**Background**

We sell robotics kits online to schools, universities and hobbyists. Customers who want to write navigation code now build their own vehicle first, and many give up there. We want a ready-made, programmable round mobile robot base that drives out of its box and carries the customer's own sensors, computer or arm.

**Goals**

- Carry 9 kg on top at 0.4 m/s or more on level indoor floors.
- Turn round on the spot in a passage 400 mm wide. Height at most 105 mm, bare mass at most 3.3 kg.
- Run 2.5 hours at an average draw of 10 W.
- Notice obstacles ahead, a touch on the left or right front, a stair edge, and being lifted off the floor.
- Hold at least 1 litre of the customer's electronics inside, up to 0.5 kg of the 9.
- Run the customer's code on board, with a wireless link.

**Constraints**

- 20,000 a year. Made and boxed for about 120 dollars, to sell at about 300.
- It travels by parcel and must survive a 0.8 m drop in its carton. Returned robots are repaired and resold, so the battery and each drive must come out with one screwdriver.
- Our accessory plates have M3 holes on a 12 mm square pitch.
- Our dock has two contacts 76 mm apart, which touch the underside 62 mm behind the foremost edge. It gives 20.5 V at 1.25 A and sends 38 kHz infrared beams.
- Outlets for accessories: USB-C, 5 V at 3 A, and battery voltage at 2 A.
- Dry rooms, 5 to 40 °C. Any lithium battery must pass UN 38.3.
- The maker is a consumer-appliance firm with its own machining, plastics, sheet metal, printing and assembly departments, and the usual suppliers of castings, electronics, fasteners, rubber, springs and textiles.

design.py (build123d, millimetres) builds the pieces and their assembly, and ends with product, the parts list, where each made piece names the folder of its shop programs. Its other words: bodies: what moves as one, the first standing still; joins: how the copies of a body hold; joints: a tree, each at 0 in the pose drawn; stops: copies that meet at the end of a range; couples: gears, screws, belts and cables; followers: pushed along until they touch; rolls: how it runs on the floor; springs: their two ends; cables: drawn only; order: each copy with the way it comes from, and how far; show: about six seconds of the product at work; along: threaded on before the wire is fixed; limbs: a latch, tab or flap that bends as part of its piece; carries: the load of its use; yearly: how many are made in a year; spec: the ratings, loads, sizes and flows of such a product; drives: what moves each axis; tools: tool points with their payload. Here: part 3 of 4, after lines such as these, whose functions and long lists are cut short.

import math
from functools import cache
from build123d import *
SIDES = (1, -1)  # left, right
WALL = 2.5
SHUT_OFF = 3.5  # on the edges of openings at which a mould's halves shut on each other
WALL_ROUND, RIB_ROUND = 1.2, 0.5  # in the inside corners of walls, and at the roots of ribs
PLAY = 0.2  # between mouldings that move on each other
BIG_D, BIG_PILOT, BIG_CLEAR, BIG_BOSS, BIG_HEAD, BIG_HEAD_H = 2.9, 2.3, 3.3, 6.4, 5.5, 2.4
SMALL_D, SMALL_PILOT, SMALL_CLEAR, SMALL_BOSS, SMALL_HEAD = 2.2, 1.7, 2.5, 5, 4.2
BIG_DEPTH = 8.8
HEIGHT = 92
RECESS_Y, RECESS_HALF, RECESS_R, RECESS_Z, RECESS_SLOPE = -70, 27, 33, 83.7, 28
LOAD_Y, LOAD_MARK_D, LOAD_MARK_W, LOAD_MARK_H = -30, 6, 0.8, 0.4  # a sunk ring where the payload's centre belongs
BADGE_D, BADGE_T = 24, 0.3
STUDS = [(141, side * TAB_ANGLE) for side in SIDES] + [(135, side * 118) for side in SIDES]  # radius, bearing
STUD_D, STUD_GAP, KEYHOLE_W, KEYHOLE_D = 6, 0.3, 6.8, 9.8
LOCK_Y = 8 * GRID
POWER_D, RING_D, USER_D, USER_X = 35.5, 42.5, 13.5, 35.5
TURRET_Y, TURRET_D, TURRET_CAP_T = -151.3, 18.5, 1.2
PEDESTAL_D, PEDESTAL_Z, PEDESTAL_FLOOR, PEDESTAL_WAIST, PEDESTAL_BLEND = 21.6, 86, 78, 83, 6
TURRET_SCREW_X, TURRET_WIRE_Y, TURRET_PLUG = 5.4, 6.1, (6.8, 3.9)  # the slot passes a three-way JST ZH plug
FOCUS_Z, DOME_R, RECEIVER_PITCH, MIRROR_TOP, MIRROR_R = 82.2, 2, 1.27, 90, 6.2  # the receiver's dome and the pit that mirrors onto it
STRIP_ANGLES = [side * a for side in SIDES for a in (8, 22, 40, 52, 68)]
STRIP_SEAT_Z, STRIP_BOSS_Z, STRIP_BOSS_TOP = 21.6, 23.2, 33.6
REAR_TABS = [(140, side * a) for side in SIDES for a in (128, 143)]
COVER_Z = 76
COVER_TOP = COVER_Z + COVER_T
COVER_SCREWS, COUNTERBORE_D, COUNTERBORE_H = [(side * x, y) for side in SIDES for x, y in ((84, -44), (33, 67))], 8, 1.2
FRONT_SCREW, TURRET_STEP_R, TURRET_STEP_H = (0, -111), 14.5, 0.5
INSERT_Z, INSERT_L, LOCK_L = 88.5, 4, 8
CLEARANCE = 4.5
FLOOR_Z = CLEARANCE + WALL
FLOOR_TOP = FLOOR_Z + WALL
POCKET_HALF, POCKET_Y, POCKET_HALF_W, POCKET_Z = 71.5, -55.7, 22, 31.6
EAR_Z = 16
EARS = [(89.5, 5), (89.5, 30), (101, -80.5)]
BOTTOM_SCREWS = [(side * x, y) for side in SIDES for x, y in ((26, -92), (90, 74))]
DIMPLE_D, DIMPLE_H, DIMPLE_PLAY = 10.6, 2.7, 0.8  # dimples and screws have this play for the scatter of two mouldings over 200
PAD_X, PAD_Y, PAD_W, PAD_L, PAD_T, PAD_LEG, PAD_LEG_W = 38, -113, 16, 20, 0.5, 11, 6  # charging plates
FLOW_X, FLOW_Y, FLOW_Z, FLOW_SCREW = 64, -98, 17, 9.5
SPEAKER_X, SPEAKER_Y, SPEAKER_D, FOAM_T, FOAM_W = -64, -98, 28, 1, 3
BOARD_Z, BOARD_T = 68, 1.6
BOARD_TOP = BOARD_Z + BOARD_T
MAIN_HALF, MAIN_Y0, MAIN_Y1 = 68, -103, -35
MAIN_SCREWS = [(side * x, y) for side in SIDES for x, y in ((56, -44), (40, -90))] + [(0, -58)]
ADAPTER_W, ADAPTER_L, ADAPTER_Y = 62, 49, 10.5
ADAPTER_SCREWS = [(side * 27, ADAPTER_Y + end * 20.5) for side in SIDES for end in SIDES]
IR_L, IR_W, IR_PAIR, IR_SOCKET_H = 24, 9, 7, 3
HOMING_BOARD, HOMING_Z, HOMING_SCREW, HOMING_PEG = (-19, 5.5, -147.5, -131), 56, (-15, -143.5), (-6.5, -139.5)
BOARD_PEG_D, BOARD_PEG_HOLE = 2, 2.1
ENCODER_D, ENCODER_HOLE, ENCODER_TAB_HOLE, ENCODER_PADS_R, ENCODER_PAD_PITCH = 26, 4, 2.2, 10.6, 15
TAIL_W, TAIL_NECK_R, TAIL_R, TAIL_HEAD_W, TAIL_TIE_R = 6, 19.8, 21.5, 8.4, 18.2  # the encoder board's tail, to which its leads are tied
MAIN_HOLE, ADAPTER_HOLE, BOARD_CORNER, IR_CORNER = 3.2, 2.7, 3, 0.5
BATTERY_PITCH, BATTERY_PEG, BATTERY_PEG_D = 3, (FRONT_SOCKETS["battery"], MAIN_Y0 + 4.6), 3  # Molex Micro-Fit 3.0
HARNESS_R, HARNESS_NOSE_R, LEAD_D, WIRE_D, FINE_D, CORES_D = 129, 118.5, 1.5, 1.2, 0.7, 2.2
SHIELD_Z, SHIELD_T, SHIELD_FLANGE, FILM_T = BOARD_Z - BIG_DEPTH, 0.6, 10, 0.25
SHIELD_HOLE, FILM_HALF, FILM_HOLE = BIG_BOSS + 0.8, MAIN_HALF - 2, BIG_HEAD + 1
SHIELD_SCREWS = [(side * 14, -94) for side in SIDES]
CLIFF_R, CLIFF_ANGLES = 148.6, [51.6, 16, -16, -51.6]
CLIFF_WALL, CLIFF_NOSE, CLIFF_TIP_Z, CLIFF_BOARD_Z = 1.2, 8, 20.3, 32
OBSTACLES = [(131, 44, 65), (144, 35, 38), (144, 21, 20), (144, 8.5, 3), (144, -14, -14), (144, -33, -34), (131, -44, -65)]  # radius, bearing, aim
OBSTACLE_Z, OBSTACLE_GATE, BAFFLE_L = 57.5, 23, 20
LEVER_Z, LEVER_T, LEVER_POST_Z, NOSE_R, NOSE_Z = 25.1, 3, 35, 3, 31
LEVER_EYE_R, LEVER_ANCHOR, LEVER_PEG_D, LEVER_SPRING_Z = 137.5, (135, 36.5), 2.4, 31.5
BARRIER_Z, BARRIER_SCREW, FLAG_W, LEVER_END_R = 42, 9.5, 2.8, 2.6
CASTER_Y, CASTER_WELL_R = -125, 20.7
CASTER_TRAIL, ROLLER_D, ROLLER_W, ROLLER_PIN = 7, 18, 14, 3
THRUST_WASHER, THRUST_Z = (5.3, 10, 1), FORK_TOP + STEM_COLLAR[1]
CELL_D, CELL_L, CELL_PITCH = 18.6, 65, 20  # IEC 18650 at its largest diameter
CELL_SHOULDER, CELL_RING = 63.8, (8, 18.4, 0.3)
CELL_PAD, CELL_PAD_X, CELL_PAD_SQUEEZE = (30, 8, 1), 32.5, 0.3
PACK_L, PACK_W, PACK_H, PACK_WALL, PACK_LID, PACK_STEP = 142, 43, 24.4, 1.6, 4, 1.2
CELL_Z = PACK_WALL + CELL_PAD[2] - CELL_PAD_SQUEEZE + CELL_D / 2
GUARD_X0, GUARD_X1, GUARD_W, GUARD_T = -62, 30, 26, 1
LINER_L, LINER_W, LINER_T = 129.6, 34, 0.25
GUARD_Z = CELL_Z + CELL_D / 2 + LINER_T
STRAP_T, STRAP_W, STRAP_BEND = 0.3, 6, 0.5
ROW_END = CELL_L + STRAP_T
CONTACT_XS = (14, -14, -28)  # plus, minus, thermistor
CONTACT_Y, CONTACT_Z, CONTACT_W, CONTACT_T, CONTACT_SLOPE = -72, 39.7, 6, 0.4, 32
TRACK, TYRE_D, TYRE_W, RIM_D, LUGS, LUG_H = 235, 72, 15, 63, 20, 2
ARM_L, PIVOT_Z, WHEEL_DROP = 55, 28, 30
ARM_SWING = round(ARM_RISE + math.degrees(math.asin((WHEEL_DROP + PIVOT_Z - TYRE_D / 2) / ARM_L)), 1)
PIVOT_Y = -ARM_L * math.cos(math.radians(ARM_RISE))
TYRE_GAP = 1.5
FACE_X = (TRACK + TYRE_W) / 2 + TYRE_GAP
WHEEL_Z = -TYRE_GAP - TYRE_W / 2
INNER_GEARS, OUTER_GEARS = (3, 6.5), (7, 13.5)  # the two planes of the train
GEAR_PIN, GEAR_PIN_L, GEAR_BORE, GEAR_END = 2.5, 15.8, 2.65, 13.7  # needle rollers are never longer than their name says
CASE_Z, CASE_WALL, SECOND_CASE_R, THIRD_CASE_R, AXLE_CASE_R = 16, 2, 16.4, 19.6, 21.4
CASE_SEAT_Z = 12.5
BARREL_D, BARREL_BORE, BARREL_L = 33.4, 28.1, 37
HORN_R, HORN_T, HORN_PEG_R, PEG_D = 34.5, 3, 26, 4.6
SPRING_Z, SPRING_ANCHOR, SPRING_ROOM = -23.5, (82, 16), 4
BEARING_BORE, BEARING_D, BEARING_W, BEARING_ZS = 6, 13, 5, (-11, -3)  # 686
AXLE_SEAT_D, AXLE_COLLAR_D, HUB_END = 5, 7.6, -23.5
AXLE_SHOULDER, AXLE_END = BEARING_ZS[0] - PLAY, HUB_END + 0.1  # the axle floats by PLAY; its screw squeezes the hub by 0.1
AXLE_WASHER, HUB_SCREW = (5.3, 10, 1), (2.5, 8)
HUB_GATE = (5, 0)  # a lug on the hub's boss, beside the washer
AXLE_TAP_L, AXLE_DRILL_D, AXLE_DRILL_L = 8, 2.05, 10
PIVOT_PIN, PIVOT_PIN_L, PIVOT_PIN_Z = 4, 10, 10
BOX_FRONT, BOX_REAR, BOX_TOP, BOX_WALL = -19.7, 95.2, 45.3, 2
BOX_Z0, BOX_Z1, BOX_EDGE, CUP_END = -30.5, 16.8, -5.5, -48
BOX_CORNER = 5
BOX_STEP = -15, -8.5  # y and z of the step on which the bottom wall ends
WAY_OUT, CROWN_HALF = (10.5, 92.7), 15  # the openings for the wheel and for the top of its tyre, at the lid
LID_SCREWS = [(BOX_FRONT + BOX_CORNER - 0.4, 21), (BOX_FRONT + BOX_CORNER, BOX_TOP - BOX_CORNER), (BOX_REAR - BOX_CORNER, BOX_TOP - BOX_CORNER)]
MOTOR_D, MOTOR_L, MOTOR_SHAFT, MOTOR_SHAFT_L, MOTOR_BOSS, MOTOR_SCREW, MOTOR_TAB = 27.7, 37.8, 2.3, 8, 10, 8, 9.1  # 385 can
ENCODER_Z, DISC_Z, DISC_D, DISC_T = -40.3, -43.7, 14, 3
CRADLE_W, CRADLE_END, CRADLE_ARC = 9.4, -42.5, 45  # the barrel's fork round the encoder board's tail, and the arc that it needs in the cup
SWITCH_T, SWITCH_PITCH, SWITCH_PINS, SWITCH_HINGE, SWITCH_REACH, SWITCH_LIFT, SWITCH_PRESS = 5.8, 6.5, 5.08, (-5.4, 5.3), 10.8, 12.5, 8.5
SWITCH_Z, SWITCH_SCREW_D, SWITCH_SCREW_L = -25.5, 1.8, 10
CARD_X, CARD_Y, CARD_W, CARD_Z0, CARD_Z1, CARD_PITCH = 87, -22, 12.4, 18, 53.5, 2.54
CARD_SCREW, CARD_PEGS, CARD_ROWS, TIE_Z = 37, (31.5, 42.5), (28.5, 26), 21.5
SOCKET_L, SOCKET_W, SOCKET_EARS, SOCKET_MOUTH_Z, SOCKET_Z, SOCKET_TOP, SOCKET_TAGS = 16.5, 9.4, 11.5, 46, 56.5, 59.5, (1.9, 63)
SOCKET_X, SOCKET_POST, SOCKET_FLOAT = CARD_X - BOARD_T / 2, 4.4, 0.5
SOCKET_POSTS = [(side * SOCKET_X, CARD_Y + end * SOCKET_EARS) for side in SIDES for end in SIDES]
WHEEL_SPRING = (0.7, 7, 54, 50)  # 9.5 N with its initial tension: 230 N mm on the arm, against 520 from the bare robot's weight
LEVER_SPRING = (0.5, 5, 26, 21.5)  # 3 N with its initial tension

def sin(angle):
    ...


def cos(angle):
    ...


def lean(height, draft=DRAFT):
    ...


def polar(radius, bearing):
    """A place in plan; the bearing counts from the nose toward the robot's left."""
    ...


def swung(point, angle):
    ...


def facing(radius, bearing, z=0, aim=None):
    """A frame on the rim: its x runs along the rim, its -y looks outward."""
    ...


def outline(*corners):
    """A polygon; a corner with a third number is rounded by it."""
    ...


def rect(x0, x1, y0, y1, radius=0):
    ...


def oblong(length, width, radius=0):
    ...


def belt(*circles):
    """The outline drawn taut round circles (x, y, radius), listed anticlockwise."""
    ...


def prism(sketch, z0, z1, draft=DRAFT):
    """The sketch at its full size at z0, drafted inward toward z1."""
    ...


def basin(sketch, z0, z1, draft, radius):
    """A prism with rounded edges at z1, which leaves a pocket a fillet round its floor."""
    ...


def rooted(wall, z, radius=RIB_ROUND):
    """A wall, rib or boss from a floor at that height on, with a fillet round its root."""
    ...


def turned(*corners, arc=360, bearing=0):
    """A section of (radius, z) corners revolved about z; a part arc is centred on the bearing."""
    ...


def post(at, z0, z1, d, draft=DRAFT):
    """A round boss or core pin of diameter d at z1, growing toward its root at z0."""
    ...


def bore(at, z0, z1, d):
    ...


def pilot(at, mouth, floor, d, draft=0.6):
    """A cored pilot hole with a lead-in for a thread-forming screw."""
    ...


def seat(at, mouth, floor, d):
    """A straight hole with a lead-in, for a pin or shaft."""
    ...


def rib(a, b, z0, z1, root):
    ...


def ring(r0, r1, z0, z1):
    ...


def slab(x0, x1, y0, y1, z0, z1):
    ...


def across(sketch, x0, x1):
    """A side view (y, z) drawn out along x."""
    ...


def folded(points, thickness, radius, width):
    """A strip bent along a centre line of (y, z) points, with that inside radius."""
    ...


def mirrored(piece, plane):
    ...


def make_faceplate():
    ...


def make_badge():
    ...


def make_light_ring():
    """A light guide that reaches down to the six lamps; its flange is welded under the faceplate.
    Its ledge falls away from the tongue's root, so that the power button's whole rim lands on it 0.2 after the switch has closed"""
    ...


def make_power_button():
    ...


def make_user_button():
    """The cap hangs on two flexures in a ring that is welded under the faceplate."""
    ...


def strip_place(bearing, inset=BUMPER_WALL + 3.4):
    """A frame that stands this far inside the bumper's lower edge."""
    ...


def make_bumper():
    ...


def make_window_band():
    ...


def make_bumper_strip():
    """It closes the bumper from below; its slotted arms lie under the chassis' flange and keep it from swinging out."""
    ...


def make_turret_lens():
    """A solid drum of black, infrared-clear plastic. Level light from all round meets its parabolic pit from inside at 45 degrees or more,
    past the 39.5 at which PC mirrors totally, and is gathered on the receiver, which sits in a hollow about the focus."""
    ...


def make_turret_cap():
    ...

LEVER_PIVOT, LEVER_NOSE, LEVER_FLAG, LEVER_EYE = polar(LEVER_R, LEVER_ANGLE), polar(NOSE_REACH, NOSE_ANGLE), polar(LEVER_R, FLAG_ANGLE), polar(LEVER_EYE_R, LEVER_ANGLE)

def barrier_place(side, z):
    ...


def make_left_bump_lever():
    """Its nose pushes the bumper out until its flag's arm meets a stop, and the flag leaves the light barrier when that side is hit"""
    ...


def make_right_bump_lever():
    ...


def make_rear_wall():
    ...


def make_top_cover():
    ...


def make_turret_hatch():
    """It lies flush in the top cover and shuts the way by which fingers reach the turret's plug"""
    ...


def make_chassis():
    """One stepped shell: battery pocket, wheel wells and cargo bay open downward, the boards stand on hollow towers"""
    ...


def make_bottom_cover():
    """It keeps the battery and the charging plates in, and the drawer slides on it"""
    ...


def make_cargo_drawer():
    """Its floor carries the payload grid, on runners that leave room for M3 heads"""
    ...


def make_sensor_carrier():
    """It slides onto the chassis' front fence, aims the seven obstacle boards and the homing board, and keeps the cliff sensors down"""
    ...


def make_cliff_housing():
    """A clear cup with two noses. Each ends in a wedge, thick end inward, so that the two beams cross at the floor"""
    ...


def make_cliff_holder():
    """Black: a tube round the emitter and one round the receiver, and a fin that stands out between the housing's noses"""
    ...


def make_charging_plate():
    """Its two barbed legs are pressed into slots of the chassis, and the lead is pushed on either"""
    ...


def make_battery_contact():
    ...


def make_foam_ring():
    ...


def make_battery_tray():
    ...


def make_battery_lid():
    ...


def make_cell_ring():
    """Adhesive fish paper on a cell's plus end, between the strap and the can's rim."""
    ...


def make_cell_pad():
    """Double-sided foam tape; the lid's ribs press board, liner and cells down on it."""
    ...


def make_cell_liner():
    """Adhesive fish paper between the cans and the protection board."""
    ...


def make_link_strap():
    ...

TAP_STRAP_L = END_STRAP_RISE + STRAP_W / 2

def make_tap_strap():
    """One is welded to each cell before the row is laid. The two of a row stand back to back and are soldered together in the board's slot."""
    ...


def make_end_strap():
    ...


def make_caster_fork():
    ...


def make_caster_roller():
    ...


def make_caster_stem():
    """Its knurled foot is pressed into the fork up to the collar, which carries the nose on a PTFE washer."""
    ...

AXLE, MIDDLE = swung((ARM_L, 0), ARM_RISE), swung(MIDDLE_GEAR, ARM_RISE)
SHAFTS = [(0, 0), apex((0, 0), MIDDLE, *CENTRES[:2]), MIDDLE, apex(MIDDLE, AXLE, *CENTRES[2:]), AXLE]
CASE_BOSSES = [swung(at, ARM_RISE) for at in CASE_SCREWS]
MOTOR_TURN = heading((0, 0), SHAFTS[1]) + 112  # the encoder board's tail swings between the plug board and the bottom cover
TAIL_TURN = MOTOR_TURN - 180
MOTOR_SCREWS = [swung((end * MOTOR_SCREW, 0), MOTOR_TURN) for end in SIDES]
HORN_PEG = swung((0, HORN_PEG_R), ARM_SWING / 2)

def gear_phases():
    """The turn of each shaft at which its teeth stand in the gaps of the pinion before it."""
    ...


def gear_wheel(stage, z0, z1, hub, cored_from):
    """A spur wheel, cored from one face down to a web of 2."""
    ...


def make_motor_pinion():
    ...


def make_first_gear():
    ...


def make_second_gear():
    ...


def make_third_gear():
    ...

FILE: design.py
def make_output_gear():
    with BuildPart() as gear:
        add(gear_wheel(3, *OUTER_GEARS, 6, OUTER_GEARS[1]))
        add(seat((0, 0), *OUTER_GEARS, BEARING_BORE - 0.08), mode=Mode.SUBTRACT)
    return gear.part


def case_plan(grow, nose=14):
    return belt((0, 0, nose + grow), (*SHAFTS[2], SECOND_CASE_R + grow), (*AXLE, AXLE_CASE_R + grow), (*CASE_BOSSES[3], 5.4 + grow), (*SHAFTS[3], THIRD_CASE_R + grow))


def box_inside(z):
    """How far the module housing's inner faces lie inside its outline, at that depth."""
    return BOX_WALL + lean(BOX_Z1 - z, 0.6)


def spring_peg(at, root):
    """A pointed peg that ends flush with the module's inboard face, where the wheel well's wall keeps the spring's eye on it."""
    r = PEG_D / 2 - 0.1
    return Pos(*at) * turned((0, BOX_Z0), (r - 1, BOX_Z0), (r, BOX_Z0 + 2), (r + lean(root - BOX_Z0 - 2, 0.6), root), (0, root))


def make_left_arm():
    """Plate of the gear case, with the barrel that holds the motor and is the arm's inner pivot, and the horn for the spring."""
    r, horn, tail = BARREL_D / 2, Rot(Z=ARM_SWING / 2), Rot(Z=TAIL_TURN)
    fork, tip, plate = SPRING_Z + SPRING_ROOM, BOX_Z0 + BOX_WALL + 1, case_plan(1.5, r - 1.4)
    with BuildPart() as arm:
        add(prism(plate, 0, WALL + 1.4))
        add(prism(case_plan(0.15), WALL, WALL + 2, 0), mode=Mode.SUBTRACT)
        add(Pos(AXLE[0] + AXLE_CASE_R, AXLE[1]) * prism(oblong(4, 5), WALL, WALL + 2, 0), mode=Mode.SUBTRACT)  # for the vestige of the gear cover's gate
        add(prism(outline((23, 35), (47, 37), (40, BOX_TOP - box_inside(WALL / 2), 1), (29, BOX_TOP - box_inside(WALL / 2), 1)), 0, WALL, 0))  # upper stop
        add(rooted(post((0, 0), 0, CRADLE_END, BARREL_D - 2 * lean(CRADLE_END, 0.6), 0.6), 0, WALL_ROUND) & prism(plate, 0, CRADLE_END, 0.6))
        add(bore((0, 0), CRADLE_END, -BARREL_L, 2 * BARREL_D) - tail * prism(rect(0, BARREL_D, -CRADLE_W / 2, CRADLE_W / 2), -BARREL_L, CRADLE_END), mode=Mode.SUBTRACT)
        add(tail * slab(0, BARREL_D, -(TAIL_W + PLAY) / 2, (TAIL_W + PLAY) / 2, CRADLE_END, ENCODER_Z), mode=Mode.SUBTRACT)  # cradle for the encoder board's tail
        add(horn * prism(rect(-HORN_T / 2 - 0.3, HORN_T / 2 + 0.3, r - 2, HORN_R), 0, tip, 0.6))
        add(horn * prism(outline((-HORN_T / 2 - 0.3, r - 1), (HORN_T / 2 + 0.3, r - 1), (HORN_T / 2 + 0.3, HORN_R), (-HORN_T / 2 - 0.3, HORN_R)), 0, WALL, 0) - prism(case_plan(0.15), 0, WALL + 1, 0))
        add(horn * prism(rect(-5, 5, HORN_PEG_R - 4.6, HORN_PEG_R + 4.4), tip - 1, fork), mode=Mode.SUBTRACT)
        add(spring_peg(HORN_PEG, 0))
        add(rooted(post(AXLE, 0, BEARING_ZS[0], BEARING_D + 4.6), 0, WALL_ROUND))
        add([post(at, WALL, CASE_SEAT_Z, SMALL_BOSS - 0.4) for at in CASE_BOSSES] + [bore(at, -0.9, INNER_GEARS[0] - PLAY, 5.2) for at in SHAFTS[1:4]])
        add(turned((0, CRADLE_END), (BARREL_BORE / 2 + lean(CRADLE_END, 0.6), CRADLE_END), (BARREL_BORE / 2, 0, 0.9), (0, 0)), mode=Mode.SUBTRACT)  # as round as the can's edge
        fit, shoulder, (low, high) = BEARING_D / 2 - 0.025, BEARING_D / 2 - 1, BEARING_ZS
        add(Pos(*AXLE) * turned((0, low), (fit + 0.2, low), (fit, low + 2.1), (fit, low + BEARING_W), (shoulder + 0.1, low + BEARING_W), (shoulder, high), (fit, high), (fit, high + BEARING_W - 2.1), (fit + 0.3, WALL), (0, WALL)), mode=Mode.SUBTRACT)
        add([bore((0, 0), 0, WALL, MOTOR_BOSS + 0.1)] + [bore(at, 0, WALL, 2.8) for at in MOTOR_SCREWS] + [bore(at, 0, INNER_GEARS[0], GEAR_PIN - 0.02) for at in SHAFTS[1:4]], mode=Mode.SUBTRACT)
        add([pilot(at, CASE_SEAT_Z, WALL + 1, SMALL_PILOT) for at in CASE_BOSSES], mode=Mode.SUBTRACT)
    return arm.part


def make_right_arm():
    return mirrored(make_left_arm(), Plane.XY)


def make_left_gear_cover():
    roof = CASE_Z - CASE_WALL
    with BuildPart() as cover:
        add(prism(case_plan(0), WALL, CASE_Z, 0.6))
        fillet(cover.edges().group_by(Axis.Z)[-1], 1)
        add(basin(case_plan(0.2 - CASE_WALL), WALL, roof, 0.6, CASE_WALL / 2), mode=Mode.SUBTRACT)
        add([post(at, roof, CASE_SEAT_Z, 7.2) for at in CASE_BOSSES] + [bore(at, GEAR_END + 0.15, BOX_Z1 - PLAY, 4.6) for at in SHAFTS[1:4]])
        add([post((0, 0), roof, PIVOT_PIN_Z - 1, 7.8), bore((0, 0), CASE_Z, BOX_Z1 - PLAY, 8)])
        add([bore(at, CASE_SEAT_Z + 1.5, CASE_Z, SMALL_HEAD + 0.5) for at in CASE_BOSSES] + [bore(at, CASE_SEAT_Z, CASE_Z, SMALL_CLEAR) for at in CASE_BOSSES], mode=Mode.SUBTRACT)
        add([seat((0, 0), BOX_Z1 - PLAY, PIVOT_PIN_Z, PIVOT_PIN - 0.035)] + [seat(at, GEAR_END + 0.15, CASE_Z + 0.05, GEAR_BORE) for at in SHAFTS[1:4]], mode=Mode.SUBTRACT)
    return cover.part


def make_right_gear_cover():
    return mirrored(make_left_gear_cover(), Plane.XY)


def axle_section(stock=0):
    neck, r, collar = AXLE_SEAT_D / 2, BEARING_BORE / 2, AXLE_COLLAR_D / 2
    high, end = BEARING_ZS[1] + BEARING_W, OUTER_GEARS[1]
    return [(0, AXLE_END), (neck - 0.4, AXLE_END), (neck, AXLE_END + 0.6), (neck, AXLE_SHOULDER), (r + stock, AXLE_SHOULDER), (r + stock, high), (collar, high), (collar, OUTER_GEARS[0]), (r, OUTER_GEARS[0]), (r, end - 0.5), (r - 0.4, end), (0, end)]


def make_axle():
    """Knurled at both ends, for the hub and the output gear. A screw in its end clamps the hub against a washer on its shoulder."""
    r, floor = AXLE_DRILL_D / 2, AXLE_END + AXLE_DRILL_L
    with BuildPart() as axle:
        add(turned(*axle_section()))
        add([turned((0, AXLE_END), (r, AXLE_END), (r, floor - 0.6 * r), (0, floor)), bore((0, 0), AXLE_END, AXLE_END + AXLE_TAP_L, HUB_SCREW[0])], mode=Mode.SUBTRACT)
    return axle.part


def make_wheel_hub():
    r, inner, outer, nose = RIM_D / 2, WHEEL_Z - TYRE_W / 2, -TYRE_GAP, AXLE_SHOULDER - AXLE_WASHER[2]
    with BuildPart() as hub:
        add(turned((0, HUB_END), (5, HUB_END, 0.6), (5.2, inner), (r - 0.2, inner), (r, outer), (r - 2, outer), (r - 2.3, inner + 2.4, 1), (5.2, inner + 2.4), (5, nose), (0, nose)))
        add(post(HUB_GATE, inner, HUB_END, 2.2))
        with PolarLocations(0, 6):
            add(prism(rect(BEARING_D / 2 + 3.6, r - 1.2, -0.9, 0.9), inner + 2, outer - 2))
            add(prism(rect(4.6, BEARING_D / 2 + 4, -0.8, 0.8), inner + 2, nose - PLAY, 0))
        add(turned((0, nose), (AXLE_SEAT_D / 2 + 0.3, nose), (AXLE_SEAT_D / 2 - 0.04, nose - 0.5), (AXLE_SEAT_D / 2 - 0.04, HUB_END), (0, HUB_END)), mode=Mode.SUBTRACT)
    return hub.part


def make_tyre():
    """Two rows of lugs, half a pitch apart, each side of an unbroken rib."""
    r, inner, outer = TYRE_D / 2, WHEEL_Z - TYRE_W / 2, -TYRE_GAP
    gap = outline((r - LUG_H, -2), (r + 1, -2.6), (r + 1, 2.6), (r - LUG_H, 2))
    with BuildPart() as tyre:
        add(turned((RIM_D / 2 - 0.2, inner), (r - 0.4, inner, 1), (r, WHEEL_Z - 1), (r, WHEEL_Z + 1), (r - 0.4, outer, 1), (RIM_D / 2, outer)))
        for face, end, turn in ((inner, WHEEL_Z - 1.2, 0), (outer, WHEEL_Z + 1.2, 180 / LUGS)):
            with PolarLocations(0, LUGS, turn):
                add(prism(gap, face, end), mode=Mode.SUBTRACT)
    return tyre.part


def box_plan(inset, bottom=BOX_FRONT):
    front, rear, top = BOX_FRONT + inset, BOX_REAR - inset, BOX_TOP - inset
    return outline((front, bottom + inset, 3), (rear, bottom + inset, 3), (rear, top, BOX_CORNER - inset), (front, top, BOX_CORNER - inset))


def cup_bore(grow):
    """The journal for the arm's barrel, and behind it the open guard round the encoder."""
    floor, step, r = BOX_Z0 + BOX_WALL, -BARREL_L - PLAY, BARREL_D / 2 + 0.12 + grow
    journal = [(r - lean(step, 0.6), step - grow), (r - lean(floor, 0.6), floor - 0.4), (r + 0.1, floor)]
    return turned((0, CUP_END), (14.9 + grow, CUP_END), (15.1 + grow, step - grow), *journal, (r + 0.2, floor + BOX_WALL), (0, floor + BOX_WALL))


def harness_slot():
    """The gap in the guard in which the cradle and the encoder board's tail swing."""
    first, last = TAIL_TURN - ARM_SWING - CRADLE_ARC / 2, TAIL_TURN + CRADLE_ARC / 2
    return prism(outline((0, 0), swung((BARREL_D, 0), first), swung((BARREL_D, 0), last)), -BARREL_L, CUP_END - 1, -SHUT_OFF)


SWITCH_TIP = SWITCH_HINGE[0] + SWITCH_REACH * cos(SWITCH_LIFT - SWITCH_PRESS), SWITCH_HINGE[1] + SWITCH_REACH * sin(SWITCH_LIFT - SWITCH_PRESS) + 0.15
SWITCH_AT = swung((HORN_T / 2 + SWITCH_TIP[1], HORN_R - 2 + SWITCH_TIP[0]), -ARM_SWING / 2)
SWITCH_TURN = -90 - ARM_SWING / 2
SWITCH_SCREWS = [(SWITCH_AT[0] + dx, SWITCH_AT[1] + dy) for dx, dy in (swung((end * SWITCH_PITCH / 2, 0), SWITCH_TURN) for end in SIDES)]
SWITCH_LEADS = CARD_Y + 5 - PIVOT_Y, SWITCH_AT[1] - 2


def module_room():
    """The housing's inside, less the bosses for the lid's screws, which are blended into the walls."""
    with BuildSketch(mode=Mode.PRIVATE) as plan:
        add(box_plan(BOX_WALL))
        with Locations(*LID_SCREWS):
            Circle(BIG_BOSS / 2 + 0.1, mode=Mode.SUBTRACT)
        fillet([v for v in plan.vertices() if v.Y > 0], 1.6)
    return basin(plan.sketch, BOX_Z1, BOX_Z0 + BOX_WALL, 0.6, BOX_WALL / 2)


def module_openings():
    way_out = prism(rect(*WAY_OUT, -30, -12), BOX_Z1 + 1, BOX_Z0 + BOX_WALL, SHUT_OFF)
    crown = prism(rect(AXLE[0] - CROWN_HALF, AXLE[0] + CROWN_HALF, 38, 52), BOX_Z1 + 1, WHEEL_Z - TYRE_W / 2 - 1.5, SHUT_OFF)
    slant = across(outline((-50, BOX_STEP[1]), BOX_STEP, (BOX_EDGE, BOX_Z1), (-50, BOX_Z1)), -60, 120)  # follows the chassis' skirt
    return [way_out, crown, slant]


def anchor_pocket(grow):
    """The recess in the housing's inboard face in which the spring's anchor stands; grown, the hump that holds it."""
    (x, y), half = SPRING_ANCHOR, SPRING_ROOM + 0.7 + grow
    rear = BOX_REAR - box_inside(BOX_Z0) + 0.55 * grow
    plan, top = rect(x - (6 if grow else 10), rear, y - half, y + half, 0 if grow else 1.9), SPRING_Z + SPRING_ROOM + grow
    return rooted(prism(plan, BOX_Z0, top, SHUT_OFF), BOX_Z0 + BOX_WALL, BOX_WALL / 2) if grow else basin(plan, BOX_Z0, top, SHUT_OFF, BOX_WALL / 2)


def spring_window():
    """The slot through which the spring is laid in and hooked, once the module is shut."""
    x, y = HORN_PEG
    return prism(belt((x, y, SPRING_ROOM), (*SPRING_ANCHOR, SPRING_ROOM), (-x, y, SPRING_ROOM)), BOX_Z0, BOX_Z0 + BOX_WALL, 0)


def make_left_module_housing():
    floor, (ear_y0, ear_y1) = BOX_Z0 + BOX_WALL, (EAR_Z - WALL - PIVOT_Z, EAR_Z - PIVOT_Z)
    with BuildPart() as housing:
        add(prism(box_plan(0), BOX_Z1, BOX_Z0, 0.6))
        add(module_room(), mode=Mode.SUBTRACT)
        add(rooted(cup_bore(BOX_WALL) & slab(-30, 30, -30, 30, CUP_END, BOX_Z0), BOX_Z0, BOX_WALL / 2) & prism(box_plan(0), BOX_Z1, CUP_END, 0.6))
        add(anchor_pocket(BOX_WALL))
        add([anchor_pocket(0), spring_window()], mode=Mode.SUBTRACT)
        add(spring_peg(SPRING_ANCHOR, SPRING_Z + SPRING_ROOM))
        add(Rot(Z=-ARM_SWING / 2) * prism(rect(HORN_T / 2 + 0.02, HORN_T / 2 + 13, BARREL_D / 2 + 0.3, 20.4), floor, floor + 8, 0.6))  # lower stop
        card, (screw, *pegs) = CARD_X - FACE_X, [(CARD_Y - PIVOT_Y, z - PIVOT_Z) for z in (CARD_SCREW, *CARD_PEGS)]
        add([post(at, floor, SWITCH_Z, 4) for at in SWITCH_SCREWS] + [post(screw, BOX_Z0, card, SMALL_BOSS), rib(*pegs, BOX_Z0, card, 1.6)])
        add([post(at, BOX_Z0, card, 3) for at in pegs] + [bore(at, card, card - BOARD_T - 0.4, BOARD_PEG_D) for at in pegs])
        add([pilot(at, SWITCH_Z, BOX_Z0, 1.4) for at in SWITCH_SCREWS] + [pilot(screw, card, BOX_Z0, SMALL_PILOT)], mode=Mode.SUBTRACT)
        add([cup_bore(0), harness_slot()], mode=Mode.SUBTRACT)
        add(module_openings(), mode=Mode.SUBTRACT)
        add([post(at, BOX_Z0, BOX_Z1 - BIG_DEPTH - 1.5, 3.8, 0.6) for at in LID_SCREWS] + [pilot(at, BOX_Z1, BOX_Z1 - BIG_DEPTH + 0.5, BIG_PILOT) for at in LID_SCREWS], mode=Mode.SUBTRACT)
        add(bore(SWITCH_LEADS, BOX_Z0, floor, 7), mode=Mode.SUBTRACT)
        for x, y in EARS:
            along, depth = y - PIVOT_Y, x - FACE_X
            root = max(depth + 5, BOX_Z0 + 1)
            add(prism(rect(along - 5, along + (7.9 if along < 0 else 5), ear_y0 - 0.04, ear_y1 + 0.04), root, depth - 4.4, 0.6))
            add(Plane.XZ.location * prism(belt((along, depth - 6, BIG_CLEAR / 2), (along, depth, BIG_CLEAR / 2 - 0.1)), 1 - ear_y0, -1 - ear_y1, 0), mode=Mode.SUBTRACT)
    return housing.part


def make_right_module_housing():
    return mirrored(make_left_module_housing(), Plane.XY)


def make_left_module_lid():
    outer = BOX_Z1 + BOX_WALL
    with BuildPart() as lid:
        add(prism(box_plan(0, BOX_EDGE), BOX_Z1, outer, 0))
        add(bore((0, 0), outer, outer + 2.5, 9))
        add([prism(rect(*lug), BOX_Z1, BOX_Z1 - 2, 0) for lug in ((BOX_REAR - BOX_WALL - 1.7, BOX_REAR - BOX_WALL - 0.15, -3, 30), (0, 25, BOX_TOP - BOX_WALL - 1.7, BOX_TOP - BOX_WALL - 0.15), (BOX_FRONT + BOX_WALL + 0.15, BOX_FRONT + BOX_WALL + 1.7, 7, 16))])  # locating lips
        add([seat((0, 0), BOX_Z1, PIVOT_PIN_Z + PIVOT_PIN_L + 0.1, PIVOT_PIN + 0.15)] + [bore(at, BOX_Z1, outer, BIG_CLEAR) for at in LID_SCREWS], mode=Mode.SUBTRACT)
    return lid.part


def make_right_module_lid():
    return mirrored(make_left_module_lid(), Plane.XY)


def hooked(a, b, peg):
    """A spring's length inside its hooks, which go round the far sides of two pegs."""
    return round(math.dist(a, b) + peg, 1)


WHEEL_SPRING_L = hooked(HORN_PEG, SPRING_ANCHOR, PEG_D)
LEVER_SPRING_L = hooked(LEVER_EYE, polar(*LEVER_ANCHOR), LEVER_PEG_D)


def coil(wire, outside, length):
    with BuildPart() as spring:
        add(ring(outside / 2 - wire, outside / 2, 0, length))
    return spring.part


def make_wheel_spring():
    return coil(*WHEEL_SPRING[:2], WHEEL_SPRING_L)


def make_lever_spring():
    return coil(*LEVER_SPRING[:2], LEVER_SPRING_L)


# ---------------------------------------------------------------- boards


def bare_board(plan, holes):
    with BuildPart() as board:
        with BuildSketch():
            add(plan)
            for at, d in holes:
                with Locations(at):
                    Circle(d / 2, mode=Mode.SUBTRACT)
        extrude(amount=BOARD_T)
    return board.part


def make_main_board():
    return bare_board(rect(-MAIN_HALF, MAIN_HALF, MAIN_Y0, MAIN_Y1, BOARD_CORNER), [(at, MAIN_HOLE) for at in MAIN_SCREWS] + [(BATTERY_PEG, BATTERY_PEG_D)])


def make_adapter_board():
    return bare_board(rect(-ADAPTER_W / 2, ADAPTER_W / 2, ADAPTER_Y - ADAPTER_L / 2, ADAPTER_Y + ADAPTER_L / 2, BOARD_CORNER), [(at, ADAPTER_HOLE) for at in ADAPTER_SCREWS])


def shield_plan(half, screw_hole):
    """It lies on the shoulders of the main board's towers."""
    with BuildSketch(mode=Mode.PRIVATE) as sketch:
        add(rect(-half, half, MAIN_Y0, MAIN_Y1))
        with Locations(*MAIN_SCREWS):
            Circle(SHIELD_HOLE / 2, mode=Mode.SUBTRACT)
        with Locations(*SHIELD_SCREWS):
            Circle(screw_hole / 2, mode=Mode.SUBTRACT)
    return sketch.sketch


SHIELD_LINE = [(-MAIN_HALF, -SHIELD_FLANGE), (-MAIN_HALF, SHIELD_T / 2), (MAIN_HALF, SHIELD_T / 2), (MAIN_HALF, -SHIELD_FLANGE)]


def make_board_shield():
    half = MAIN_HALF - 3
    with BuildPart() as shield:
        add(Pos(Y=(MAIN_Y0 + MAIN_Y1) / 2) * Rot(Z=90) * folded(SHIELD_LINE, SHIELD_T, SHIELD_T, MAIN_Y1 - MAIN_Y0))
        add(slab(-half, half, MAIN_Y0, MAIN_Y1, 0, SHIELD_T), mode=Mode.SUBTRACT)
        add(prism(shield_plan(half, BIG_CLEAR), 0, SHIELD_T, 0))
    return shield.part


def make_insulating_film():
    with BuildPart() as film:
        add(prism(shield_plan(FILM_HALF, FILM_HOLE), 0, FILM_T, 0))
    return film.part


def make_infrared_board():
    return bare_board(oblong(IR_L, IR_W, IR_CORNER), [])


def make_plug_board():
    return bare_board(rect(-CARD_W / 2, CARD_W / 2, CARD_Z0, CARD_Z1, IR_CORNER), [((0, CARD_SCREW), ADAPTER_HOLE)] + [((0, z), BOARD_PEG_HOLE) for z in CARD_PEGS])


def make_homing_board():
    return bare_board(rect(*HOMING_BOARD, IR_CORNER), [(HOMING_SCREW, ADAPTER_HOLE), (HOMING_PEG, BOARD_PEG_HOLE)])


def encoder_plan():
    """A disc with a tail, whose head keeps the cable tie on."""
    half = [(TAIL_W / 2, 0), (TAIL_W / 2, -TAIL_NECK_R, 0.5), (TAIL_HEAD_W / 2, -TAIL_NECK_R, 0.5), (TAIL_HEAD_W / 2, -TAIL_R, 0.5)]
    with BuildSketch(mode=Mode.PRIVATE) as sketch:
        Circle(ENCODER_D / 2)
        add(outline(*[(-x, *rest) for x, *rest in half], *half[::-1]))
    return sketch.sketch


def make_encoder_board():
    return bare_board(encoder_plan(), [((0, 0), ENCODER_HOLE)] + [((end * MOTOR_TAB, 0), ENCODER_TAB_HOLE) for end in SIDES])


# ---------------------------------------------------------------- bought parts


def pan_screw(d, length, head, high, point):
    with BuildPart() as screw:
        add(turned((0, -length), (d / 2 - point[0], -length), (d / 2, point[1] - length), (d / 2, 0), (head / 2, 0), (head / 2, 0.5 * high), (head / 3, high), (0, high)))
        with PolarLocations(0, 2, angular_range=180):
            add(prism(oblong(0.55 * head, 0.13 * head), high, 0.4 * high, 0), mode=Mode.SUBTRACT)
    return screw.part


def make_big_screw(length):
    return pan_screw(BIG_D, length, BIG_HEAD, BIG_HEAD_H, (0.4 * BIG_D, 0.8 * BIG_D))


def make_small_screw(length):
    return pan_screw(SMALL_D, length, SMALL_HEAD, 1.8, (0.4 * SMALL_D, 0.8 * SMALL_D))


def make_sleeve(inside, outside, length):
    with BuildPart() as sleeve:
        add(ring(inside / 2, outside / 2, 0, length))
    return sleeve.part

def make_dowel(d, length):
    with BuildPart() as dowel:
        add(bore((0, 0), 0, length, d))
        chamfer(dowel.edges().filter_by(GeomType.CIRCLE), d / 10)
    return dowel.part


def make_lock_screw():
    with BuildPart() as screw:
        add(bore((0, 0), -LOCK_L, 0, 3))
        chamfer(screw.edges().filter_by(GeomType.CIRCLE), 0.3)
        with BuildSketch():
            RegularPolygon(0.75, 6, major_radius=False)
        extrude(amount=-2, mode=Mode.SUBTRACT)
    return screw.part


def make_insert():
    with BuildPart() as insert:
        add(ring(1.5, 2, -INSERT_L, 0))
    return insert.part


def make_motor():
    r = MOTOR_D / 2
    with BuildPart() as motor:
        add(turned((MOTOR_SHAFT / 2 + 0.02, ENCODER_Z), (MOTOR_BOSS / 2, ENCODER_Z), (MOTOR_BOSS / 2, -MOTOR_L), (r - 0.5, -MOTOR_L), (r - 0.5, 5.5 - MOTOR_L), (r, 5.5 - MOTOR_L), (r, 0, 0.9), (MOTOR_BOSS / 2, 0), (MOTOR_BOSS / 2, 2), (MOTOR_SHAFT / 2 + 0.02, 2)))
        add([Pos(0, end * MOTOR_TAB) * prism(oblong(1.8, 0.4), -MOTOR_L, -MOTOR_L - 5, 0) for end in SIDES])
        add([bore((end * MOTOR_SCREW, 0), -3, 0, 2.5) for end in SIDES], mode=Mode.SUBTRACT)
    return motor.part


def make_motor_shaft():
    with BuildPart() as shaft:
        add(bore((0, 0), DISC_Z - DISC_T - 0.3, MOTOR_SHAFT_L, MOTOR_SHAFT))
        chamfer(shaft.edges().filter_by(GeomType.CIRCLE), 0.2)
    return shaft.part


def make_switch_case():
    with BuildPart() as case:
        add(prism(rect(-6.4, 6.4, -1.5, 5, 0.4), -SWITCH_T / 2, SWITCH_T / 2, 0))
        add([slab(x - 0.25, x + 0.25, -5, -1.5, -0.6, 0.6) for x in (-SWITCH_PINS, 0, SWITCH_PINS)])
        add([bore((end * SWITCH_PITCH / 2, 0), -SWITCH_T, SWITCH_T, 2) for end in SIDES] + [bore(SWITCH_HINGE, -1.7, 1.7, 1.3)], mode=Mode.SUBTRACT)
    return case.part


def make_switch_lever():
    with BuildPart() as lever:
        with Locations(Location(SWITCH_HINGE, SWITCH_LIFT)):
            add([bore((0, 0), -1.6, 1.6, 1.2), slab(0, SWITCH_REACH, -0.15, 0.15, -1.6, 1.6)])
    return lever.part


def make_card_socket():
    row, tag_z = SOCKET_TAGS
    with BuildPart() as socket:
        add([prism(oblong(SOCKET_W, SOCKET_L, 0.5), SOCKET_MOUTH_Z, SOCKET_TOP, 0), prism(belt((0, -SOCKET_EARS, 3.8), (0, SOCKET_EARS, 3.8)), SOCKET_Z, SOCKET_TOP, 0)])
        add([Pos(end * row, (k - 1.5) * CARD_PITCH) * prism(oblong(0.4, 1.6), SOCKET_TOP, tag_z, 0) for end in SIDES for k in range(4)])
        add([prism(oblong(BOARD_T, CARD_W + 0.3), SOCKET_MOUTH_Z, CARD_Z1 + 1, 0), prism(oblong(BOARD_T + 2.6, CARD_W + 2.9), SOCKET_MOUTH_Z, SOCKET_MOUTH_Z + 1.55, 40)], mode=Mode.SUBTRACT)
        add([bore((0, end * SOCKET_EARS), SOCKET_Z, SOCKET_TOP, SOCKET_POST + 2 * SOCKET_FLOAT + 0.1) for end in SIDES], mode=Mode.SUBTRACT)
    return socket.part


def make_cable_tie(width):
    """Drawn shut round a board and the leads that lie on it."""
    half, high = width / 2, BOARD_T + CORES_D
    with BuildPart() as tie:
        add([prism(rect(-half - 1, half + 1, -1, high + 1, 1), -1.25, 1.25, 0), slab(-2.2, 2.2, -4.2, -0.5, -2.2, 2.2)])
        add(prism(rect(-half, half, 0, high), -1.25, 1.25, 0), mode=Mode.SUBTRACT)
    return tie.part


def make_light_barrier():
    with BuildPart() as barrier:
        add(prism(belt((-BARRIER_SCREW, 0, 2.8), (BARRIER_SCREW, 0, 2.8)), -2, 0, 0))
        add([slab(end * 2.5, end * 6.5, -2.8, 2.8, -10, -2) for end in SIDES] + [slab(-2.5, 2.5, -2.8, 2.8, -3, -2)])
        add([bore((end * 3.8, row * 1.27), 0, 2, 0.5) for end in SIDES for row in SIDES])
        add([bore((end * BARRIER_SCREW, 0), -2, 0, SMALL_CLEAR) for end in SIDES], mode=Mode.SUBTRACT)
    return barrier.part


def make_flow_sensor():
    with BuildPart() as sensor:
        add(prism(oblong(2 * FLOW_SCREW + 6, 16, 1.5), 0, BOARD_T, 0))
        add([prism(oblong(10, 10, 1.5), 0, -5, 0), bore((0, -1.5), -7, -5, 5), bore((0, 3), -6.5, -5, 3), slab(-5, 5, 2, 7, BOARD_T, BOARD_T + 3)])
        add([bore((end * FLOW_SCREW, 0), 0, BOARD_T, SMALL_CLEAR) for end in SIDES], mode=Mode.SUBTRACT)
    return sensor.part


def make_receiver():
    top = FOCUS_Z - PEDESTAL_FLOOR
    with BuildPart() as receiver:
        add(prism(oblong(5.8, 5), 0, top, 0))
        with Locations((0, 0, top)):
            Sphere(DOME_R)
        add([slab(x - 0.2, x + 0.2, 2.5, 4.6, 3, 3.4) for x in (-RECEIVER_PITCH, 0, RECEIVER_PITCH)])
    return receiver.part


def make_speaker():
    r = SPEAKER_D / 2
    with BuildPart() as speaker:
        add(turned((0, 1.2), (4.9, 1.8), (r - 2, 0.5), (r - 2, 0), (r, 0), (r, 1.1), (r - 2.3, 1.1), (r - 2.8, 3.1), (6.75, 3.1), (6.75, 5, 0.5), (0, 5)))
        add(slab(-2.6, 2.6, 7.2, 10.6, 3.1, 3.8))
    return speaker.part


def make_cell():
    r = CELL_D / 2
    with BuildPart() as cell:
        add(turned((0, 0), (r - 0.4, 0), (r, 0.5), (r, CELL_SHOULDER - 0.5), (r - 0.4, CELL_SHOULDER), (3.3, CELL_SHOULDER), (3.3, CELL_L), (0, CELL_L)))
    return cell.part


def make_protection_board():
    with BuildPart() as board:
        add(slab(GUARD_X0, GUARD_X1, -GUARD_W / 2, GUARD_W / 2, 0, GUARD_T))
        add([slab(x - 4, x + 4, -1, 10, GUARD_T, GUARD_T + STRAP_T) for x in CONTACT_XS])
        add([slab(x - 3, x + 3, -2.5, 2.5, -1.6, 0) for x in (-45, -35, -25)] + [bore((-10, 0), -4, 0, 2.4)])
        add([slab(-STRAP_T, STRAP_T, row * (CELL_PITCH - STRAP_W - 0.4) / 2, row * GUARD_W / 2, 0, GUARD_T) for row in SIDES], mode=Mode.SUBTRACT)
    return board.part


# ---------------------------------------------------------------- places

FLIP = Rot(X=180)


def module_frame(side):
    """Where a wheel module's handed pieces lie."""
    return Plane((side * FACE_X, PIVOT_Y, PIVOT_Z), x_dir=(0, 1, 0), z_dir=(1, 0, 0)).location


def in_module(side, at=(0, 0), z=0, turn=0):
    """Where a piece that both modules share lies: its z points outboard."""
    place = module_frame(side) * Location((*at, side * z), (0, 0, turn))
    return place if side > 0 else place * FLIP


def module_point(side, at, z):
    return [side * (FACE_X + z), PIVOT_Y + at[0], PIVOT_Z + at[1]]


def between(a, b, peg):
    """Where a spring lies that is hooked on two pegs."""
    way = (Vector(*b) - Vector(*a)).normalized()
    return Plane(Vector(*a) - way * peg / 2, z_dir=way).location


def wheel_spring_ends(side):
    return module_point(side, HORN_PEG, SPRING_Z), module_point(side, SPRING_ANCHOR, SPRING_Z)


def lever_spring_ends(side):
    return [[side * x, y, LEVER_SPRING_Z] for x, y in (LEVER_EYE, polar(*LEVER_ANCHOR))]


def switch_place(side):
    return module_frame(side) * Location((*SWITCH_AT, side * (SWITCH_Z + SWITCH_T / 2)), (0, 0, SWITCH_TURN)) * FLIP


def card_place(side):
    """The plug board stands upright, its top side inboard."""
    return Plane((side * CARD_X, CARD_Y, 0), x_dir=(0, -side, 0), z_dir=(-side, 0, 0)).location


CLIFF_PLACES = [facing(CLIFF_R, bearing, CLIFF_BOARD_Z + BOARD_T) * FLIP for bearing in CLIFF_ANGLES]
OBSTACLE_PLACES = [facing(radius, bearing, OBSTACLE_Z, aim) * Rot(X=90) * Pos(Z=-BOARD_T / 2) for radius, bearing, aim in OBSTACLES]
PACK = Pos(0, POCKET_Y, FLOOR_Z)
CELL_PLACES = [PACK * Pos(row * start, -row * CELL_PITCH / 2, CELL_Z) * Rot(Y=row * 90) for row in SIDES for start in (-ROW_END, STRAP_T)]
PHASES = gear_phases()

if __name__ == "__main__":
    short_screw, screw, long_screw = make_big_screw(6.5), make_big_screw(9.5), make_big_screw(13)
    switch_screw = pan_screw(SWITCH_SCREW_D, SWITCH_SCREW_L, 3.4, 1.4, (0.3, 0.6))
    plug_board, card_socket, cable_tie, encoder_tie = make_plug_board(), make_card_socket(), make_cable_tie(CARD_W), make_cable_tie(TAIL_W)
    tap_strap, cell_ring, cell_pad = make_tap_strap(), make_cell_ring(), make_cell_pad()
    small_screw, long_small_screw = make_small_screw(6.5), make_small_screw(9.5)
    motor_screw, hub_screw = pan_screw(2.5, 5, 5, 2.1, (0.3, 0.3)), pan_screw(*HUB_SCREW, 5, 2.1, (0.3, 0.3))
    washer, small_washer, axle_washer = make_sleeve(3.2, 9, 0.8), make_sleeve(2.7, 8, 0.8), make_sleeve(*AXLE_WASHER)
    outer_ring, inner_ring = make_sleeve(8.3, BEARING_D, BEARING_W), make_sleeve(BEARING_BORE, 8.2, BEARING_W)
    gear_pin, pivot_pin = make_dowel(GEAR_PIN, GEAR_PIN_L), make_dowel(PIVOT_PIN, PIVOT_PIN_L)
    motor, motor_shaft, encoder_board, disc = make_motor(), make_motor_shaft(), make_encoder_board(), make_sleeve(MOTOR_SHAFT - 0.03, DISC_D, DISC_T)
    gears = make_motor_pinion(), make_first_gear(), make_second_gear(), make_third_gear(), make_output_gear()
    axle, hub, tyre = make_axle(), make_wheel_hub(), make_tyre()
    wheel_spring, lever_spring = make_wheel_spring(), make_lever_spring()
    switch_case, switch_lever, barrier = make_switch_case(), make_switch_lever(), make_light_barrier()
    infrared_board, cliff_housing, cliff_holder, user_button = make_infrared_board(), make_cliff_housing(), make_cliff_holder(), make_user_button()
    charging_plate, contact, cell, end_strap = make_charging_plate(), make_battery_contact(), make_cell(), make_end_strap()
    caster = Pos(0, CASTER_Y)
    roller_axis = caster * Pos(0, CASTER_TRAIL, ROLLER_D / 2) * Rot(Y=90)

    assembly = Compound(children=[
        Location() * make_chassis(),  # Chassis-1
        Location() * make_bottom_cover(),  # Bottom cover-1
        Location() * make_top_cover(),  # Top cover-1
        Location() * make_turret_hatch(),  # Turret hatch-1
        Location() * make_rear_wall(),  # Rear wall-1
        Location() * make_cargo_drawer(),  # Cargo drawer-1
        Location() * make_faceplate(),  # Faceplate-1
        Pos(Z=HEIGHT - BADGE_T) * make_badge(),  # Badge-1
        Pos(0, RECESS_Y) * make_light_ring(),  # Light ring-1
        Pos(0, RECESS_Y) * make_power_button(),  # Power button-1
        *[Pos(side * USER_X, RECESS_Y) * Rot(Z=90 + side * 90) * user_button for side in SIDES],  # User button
        Pos(0, LOCK_Y, HEIGHT) * make_lock_screw(),  # Lock screw-1
        Pos(0, LOCK_Y, INSERT_Z) * make_insert(),  # Lock insert-1
        Location() * make_bumper(),  # Bumper-1
        Location() * make_window_band(),  # Window band-1
        Location() * make_bumper_strip(),  # Bumper strip-1
        Pos(0, TURRET_Y) * make_turret_lens(),  # Turret lens-1
        Pos(0, TURRET_Y, HEIGHT - TURRET_CAP_T) * make_turret_cap(),  # Turret cap-1
        Pos(0, TURRET_Y, PEDESTAL_FLOOR) * make_receiver(),  # Infrared receiver-1
        Location() * make_left_bump_lever(),  # Left bump lever-1
        Location() * make_right_bump_lever(),  # Right bump lever-1
        *[between(*lever_spring_ends(side), LEVER_PEG_D) * lever_spring for side in SIDES],  # Lever spring
        *[barrier_place(side, BARRIER_Z) * barrier for side in SIDES],  # Light barrier
        Location() * make_sensor_carrier(),  # Sensor carrier-1
        *[facing(CLIFF_R, a) * cliff_housing for a in CLIFF_ANGLES],  # Cliff housing
        *[facing(CLIFF_R, a) * cliff_holder for a in CLIFF_ANGLES],  # Cliff holder
        *[place * infrared_board for place in CLIFF_PLACES + OBSTACLE_PLACES],  # Infrared board
        Pos(Z=HOMING_Z) * make_homing_board(),  # Homing board-1
        Pos(Z=SHIELD_Z) * make_board_shield(),  # Board shield-1
        Pos(Z=SHIELD_Z + SHIELD_T) * make_insulating_film(),  # Insulating film-1
        Pos(Z=BOARD_Z) * make_main_board(),  # Main board-1
        Pos(Z=BOARD_Z) * make_adapter_board(),  # Adapter board-1
        Pos(FLOW_X, FLOW_Y, FLOW_Z) * make_flow_sensor(),  # Flow sensor-1
        Pos(SPEAKER_X, SPEAKER_Y, FLOOR_TOP) * make_foam_ring(),  # Foam ring-1
        Pos(SPEAKER_X, SPEAKER_Y, FLOOR_TOP + FOAM_T) * make_speaker(),  # Speaker-1
        *[Pos(side * PAD_X, PAD_Y, FLOOR_Z - PAD_T) * charging_plate for side in SIDES],  # Charging plate
        *[Pos(x, CONTACT_Y, CONTACT_Z) * contact for x in CONTACT_XS],  # Battery contact
        PACK * make_battery_tray(),  # Battery tray-1
        PACK * make_battery_lid(),  # Battery lid-1
        *[place * cell for place in CELL_PLACES],  # Cell
        *[place * Pos(Z=CELL_SHOULDER) * cell_ring for place in CELL_PLACES],  # Cell ring
        *[PACK * Pos(-row * end * CELL_PAD_X, -row * CELL_PITCH / 2, PACK_WALL) * cell_pad for row in SIDES for end in SIDES],  # Cell pad
        PACK * Pos(Z=GUARD_Z - LINER_T) * make_cell_liner(),  # Cell liner-1
        PACK * Plane.YZ.location * Pos(0, CELL_Z, ROW_END) * make_link_strap(),  # Link strap-1
        *[PACK * Plane.YZ.location * Pos(-row * CELL_PITCH / 2, CELL_Z + (TAP_STRAP_L - STRAP_W) / 2, -STRAP_T * (row == end)) * tap_strap for row in SIDES for end in SIDES],  # Tap strap
        *[PACK * Pos(-ROW_END, -row * CELL_PITCH / 2, CELL_Z) * Rot(Z=-90) * end_strap for row in SIDES],  # End strap
        PACK * Pos(Z=GUARD_Z) * make_protection_board(),  # Protection board-1
        caster * make_caster_fork(),  # Caster fork-1
        caster * make_caster_stem(),  # Caster stem-1
        caster * Pos(Z=THRUST_Z) * make_sleeve(*THRUST_WASHER),  # Thrust washer-1
        roller_axis * make_caster_roller(),  # Caster roller-1
        roller_axis * Pos(Z=-10) * make_dowel(ROLLER_PIN, 20),  # Roller pin-1
        module_frame(1) * make_left_module_housing(),  # Left module housing-1
        module_frame(-1) * make_right_module_housing(),  # Right module housing-1
        module_frame(1) * make_left_module_lid(),  # Left module lid-1
        module_frame(-1) * make_right_module_lid(),  # Right module lid-1
        module_frame(1) * make_left_arm(),  # Left arm-1
        module_frame(-1) * make_right_arm(),  # Right arm-1
        module_frame(1) * make_left_gear_cover(),  # Left gear cover-1
        module_frame(-1) * make_right_gear_cover(),  # Right gear cover-1
        *[in_module(side, turn=MOTOR_TURN) * motor for side in SIDES],  # Motor
        *[in_module(side) * motor_shaft for side in SIDES],  # Motor shaft
        *[in_module(side, z=ENCODER_Z, turn=MOTOR_TURN - 90) * Rot(Z=90 + side * 90) * FLIP * encoder_board for side in SIDES],  # Encoder board
        *[in_module(side, z=DISC_Z - DISC_T) * disc for side in SIDES],  # Encoder disc
        *[in_module(side, SHAFTS[0], turn=PHASES[0]) * gears[0] for side in SIDES],  # Motor pinion
        *[in_module(side, SHAFTS[1], turn=PHASES[1]) * gears[1] for side in SIDES],  # First gear
        *[in_module(side, SHAFTS[2], turn=PHASES[2]) * gears[2] for side in SIDES],  # Second gear
        *[in_module(side, SHAFTS[3], turn=PHASES[3]) * gears[3] for side in SIDES],  # Third gear
        *[in_module(side, SHAFTS[4], turn=PHASES[4]) * gears[4] for side in SIDES],  # Output gear
        *[in_module(side, at) * gear_pin for side in SIDES for at in SHAFTS[1:4]],  # Gear pin
        *[in_module(side, z=PIVOT_PIN_Z) * pivot_pin for side in SIDES],  # Pivot pin
        *[in_module(side, AXLE, z) * outer_ring for side in SIDES for z in BEARING_ZS],  # Bearing outer ring
        *[in_module(side, AXLE, z) * inner_ring for side in SIDES for z in BEARING_ZS],  # Bearing inner ring
        *[in_module(side, AXLE) * axle for side in SIDES],  # Axle
        *[in_module(side, AXLE, AXLE_SHOULDER) * FLIP * axle_washer for side in SIDES],  # Axle washer
        *[in_module(side, AXLE) * hub for side in SIDES],  # Wheel hub
        *[in_module(side, AXLE, HUB_END) * FLIP * small_washer for side in SIDES],  # Hub washer
        *[in_module(side, AXLE, HUB_END - 0.8) * FLIP * hub_screw for side in SIDES],  # Hub screw
        *[in_module(side, AXLE) * tyre for side in SIDES],  # Tyre
        *[between(*wheel_spring_ends(side), PEG_D) * wheel_spring for side in SIDES],  # Wheel spring
        *[switch_place(side) * switch_case for side in SIDES],  # Drop switch
        *[switch_place(side) * switch_lever for side in SIDES],  # Drop switch lever
        *[card_place(side) * plug_board for side in SIDES],  # Plug board
        *[card_place(side) * Pos(Y=TIE_Z) * Rot(X=90) * cable_tie for side in SIDES],  # Cable tie
        *[in_module(side, swung((TAIL_TIE_R, 0), TAIL_TURN), ENCODER_Z - BOARD_T - CORES_D, TAIL_TURN + 90) * Rot(X=90) * encoder_tie for side in SIDES],  # Encoder tie
        *[Pos(side * SOCKET_X, CARD_Y) * card_socket for side in SIDES],  # Card socket
        *[in_module(side, at, SWITCH_Z + SWITCH_T) * switch_screw for side in SIDES for at in SWITCH_SCREWS],  # Switch screw
        *[card_place(side) * Pos(0, CARD_SCREW, BOARD_T) * small_screw for side in SIDES],  # Plug screw
        *[Pos(*at, SOCKET_TOP + PLAY) * small_washer for at in SOCKET_POSTS],  # Socket washer
        *[Pos(*at, SOCKET_TOP + PLAY + 0.8) * small_screw for at in SOCKET_POSTS],  # Socket screw
        *[in_module(side, at, WALL) * motor_screw for side in SIDES for at in MOTOR_SCREWS],  # Motor screw
        *[in_module(side, at, CASE_SEAT_Z + 1.5) * long_small_screw for side in SIDES for at in CASE_BOSSES],  # Case screw
        *[in_module(side, at, BOX_Z1 + BOX_WALL) * screw for side in SIDES for at in LID_SCREWS],  # Lid screw
        *[Pos(side * x, y, EAR_Z - WALL) * FLIP * screw for side in SIDES for x, y in EARS],  # Module screw
        *[Pos(*at, CLEARANCE + DIMPLE_H + 0.3) * FLIP * screw for at in BOTTOM_SCREWS],  # Bottom screw
        *[Pos(*at, COVER_TOP - COUNTERBORE_H) * screw for at in COVER_SCREWS],  # Cover screw
        Pos(*FRONT_SCREW, COVER_TOP - TURRET_STEP_H) * screw,  # Cover screw-5
        *[Pos(*polar(*tab), COVER_TOP) * long_screw for tab in REAR_TABS],  # Wall screw
        *[Pos(*at, BOARD_TOP) * screw for at in MAIN_SCREWS],  # Board screw
        *[Pos(*at, SHIELD_Z + SHIELD_T) * short_screw for at in SHIELD_SCREWS],  # Shield screw
        *[Pos(*at, BOARD_TOP) * small_screw for at in ADAPTER_SCREWS],  # Adapter screw
        Pos(*HOMING_SCREW, HOMING_Z + BOARD_T) * small_screw,  # Homing screw-1
        *[Pos(FLOW_X + side * FLOW_SCREW, FLOW_Y, FLOW_Z + BOARD_T) * small_screw for side in SIDES],  # Flow sensor screw
        *[barrier_place(side, BARRIER_Z - 2) * Pos(end * BARRIER_SCREW, 0) * FLIP * small_screw for side in SIDES for end in SIDES],  # Barrier screw
        *[Pos(x, CONTACT_Y, CONTACT_Z + CONTACT_T) * small_screw for x in CONTACT_XS],  # Contact screw
        *[Pos(side * TURRET_SCREW_X, TURRET_Y, COVER_Z) * FLIP * long_small_screw for side in SIDES],  # Turret screw
        *[strip_place(a) * Pos(Z=STRIP_SEAT_Z) * FLIP * long_small_screw for a in STRIP_ANGLES],  # Strip screw
        *[Pos(side * LEVER_PIVOT[0], LEVER_PIVOT[1], LEVER_POST_Z) * washer for side in SIDES],  # Lever washer
        *[Pos(side * LEVER_PIVOT[0], LEVER_PIVOT[1], LEVER_POST_Z + 0.8) * screw for side in SIDES],  # Lever screw
        *[Pos(*polar(*stud), COVER_Z - STUD_GAP) * FLIP * washer for stud in STUDS],  # Stud washer
        *[Pos(*polar(*stud), COVER_Z - STUD_GAP - 0.8) * FLIP * screw for stud in STUDS],  # Stud screw
    ])


# ---------------------------------------------------------------- product

X, Y, Z = [1, 0, 0], [0, 1, 0], [0, 0, 1]
FORWARD, DOWN = [0, -1, 0], [0, 0, -1]
HANDS = [(1, "left", "Left", 1), (-1, "right", "Right", 2)]  # side, its names, the number of its copies
PAYLOAD_AT = [0, LOAD_Y, HEIGHT]  # over the centre of mass
POLES = [(1, "red"), (-1, "black")]
GEARS = ["Motor pinion", "First gear", "Second gear", "Third gear", "Output gear"]
GEAR_BODIES = ["rotor", "first gear", "second gear", "third gear", "wheel"]
CHARCOAL, BLACK, GREY, FISH_PAPER = "#3d4146 plastic", "#1c1c1e plastic", "#7d838a plastic", "#5f8577 card"


def copies(name, count, group=1):
    return [f"{name}-{(group - 1) * count + k + 1}" for k in range(count)]


def made(name, material, finish):
    return name, {"folder": name.lower().replace(" ", "_"), "material": material, "finish": finish}
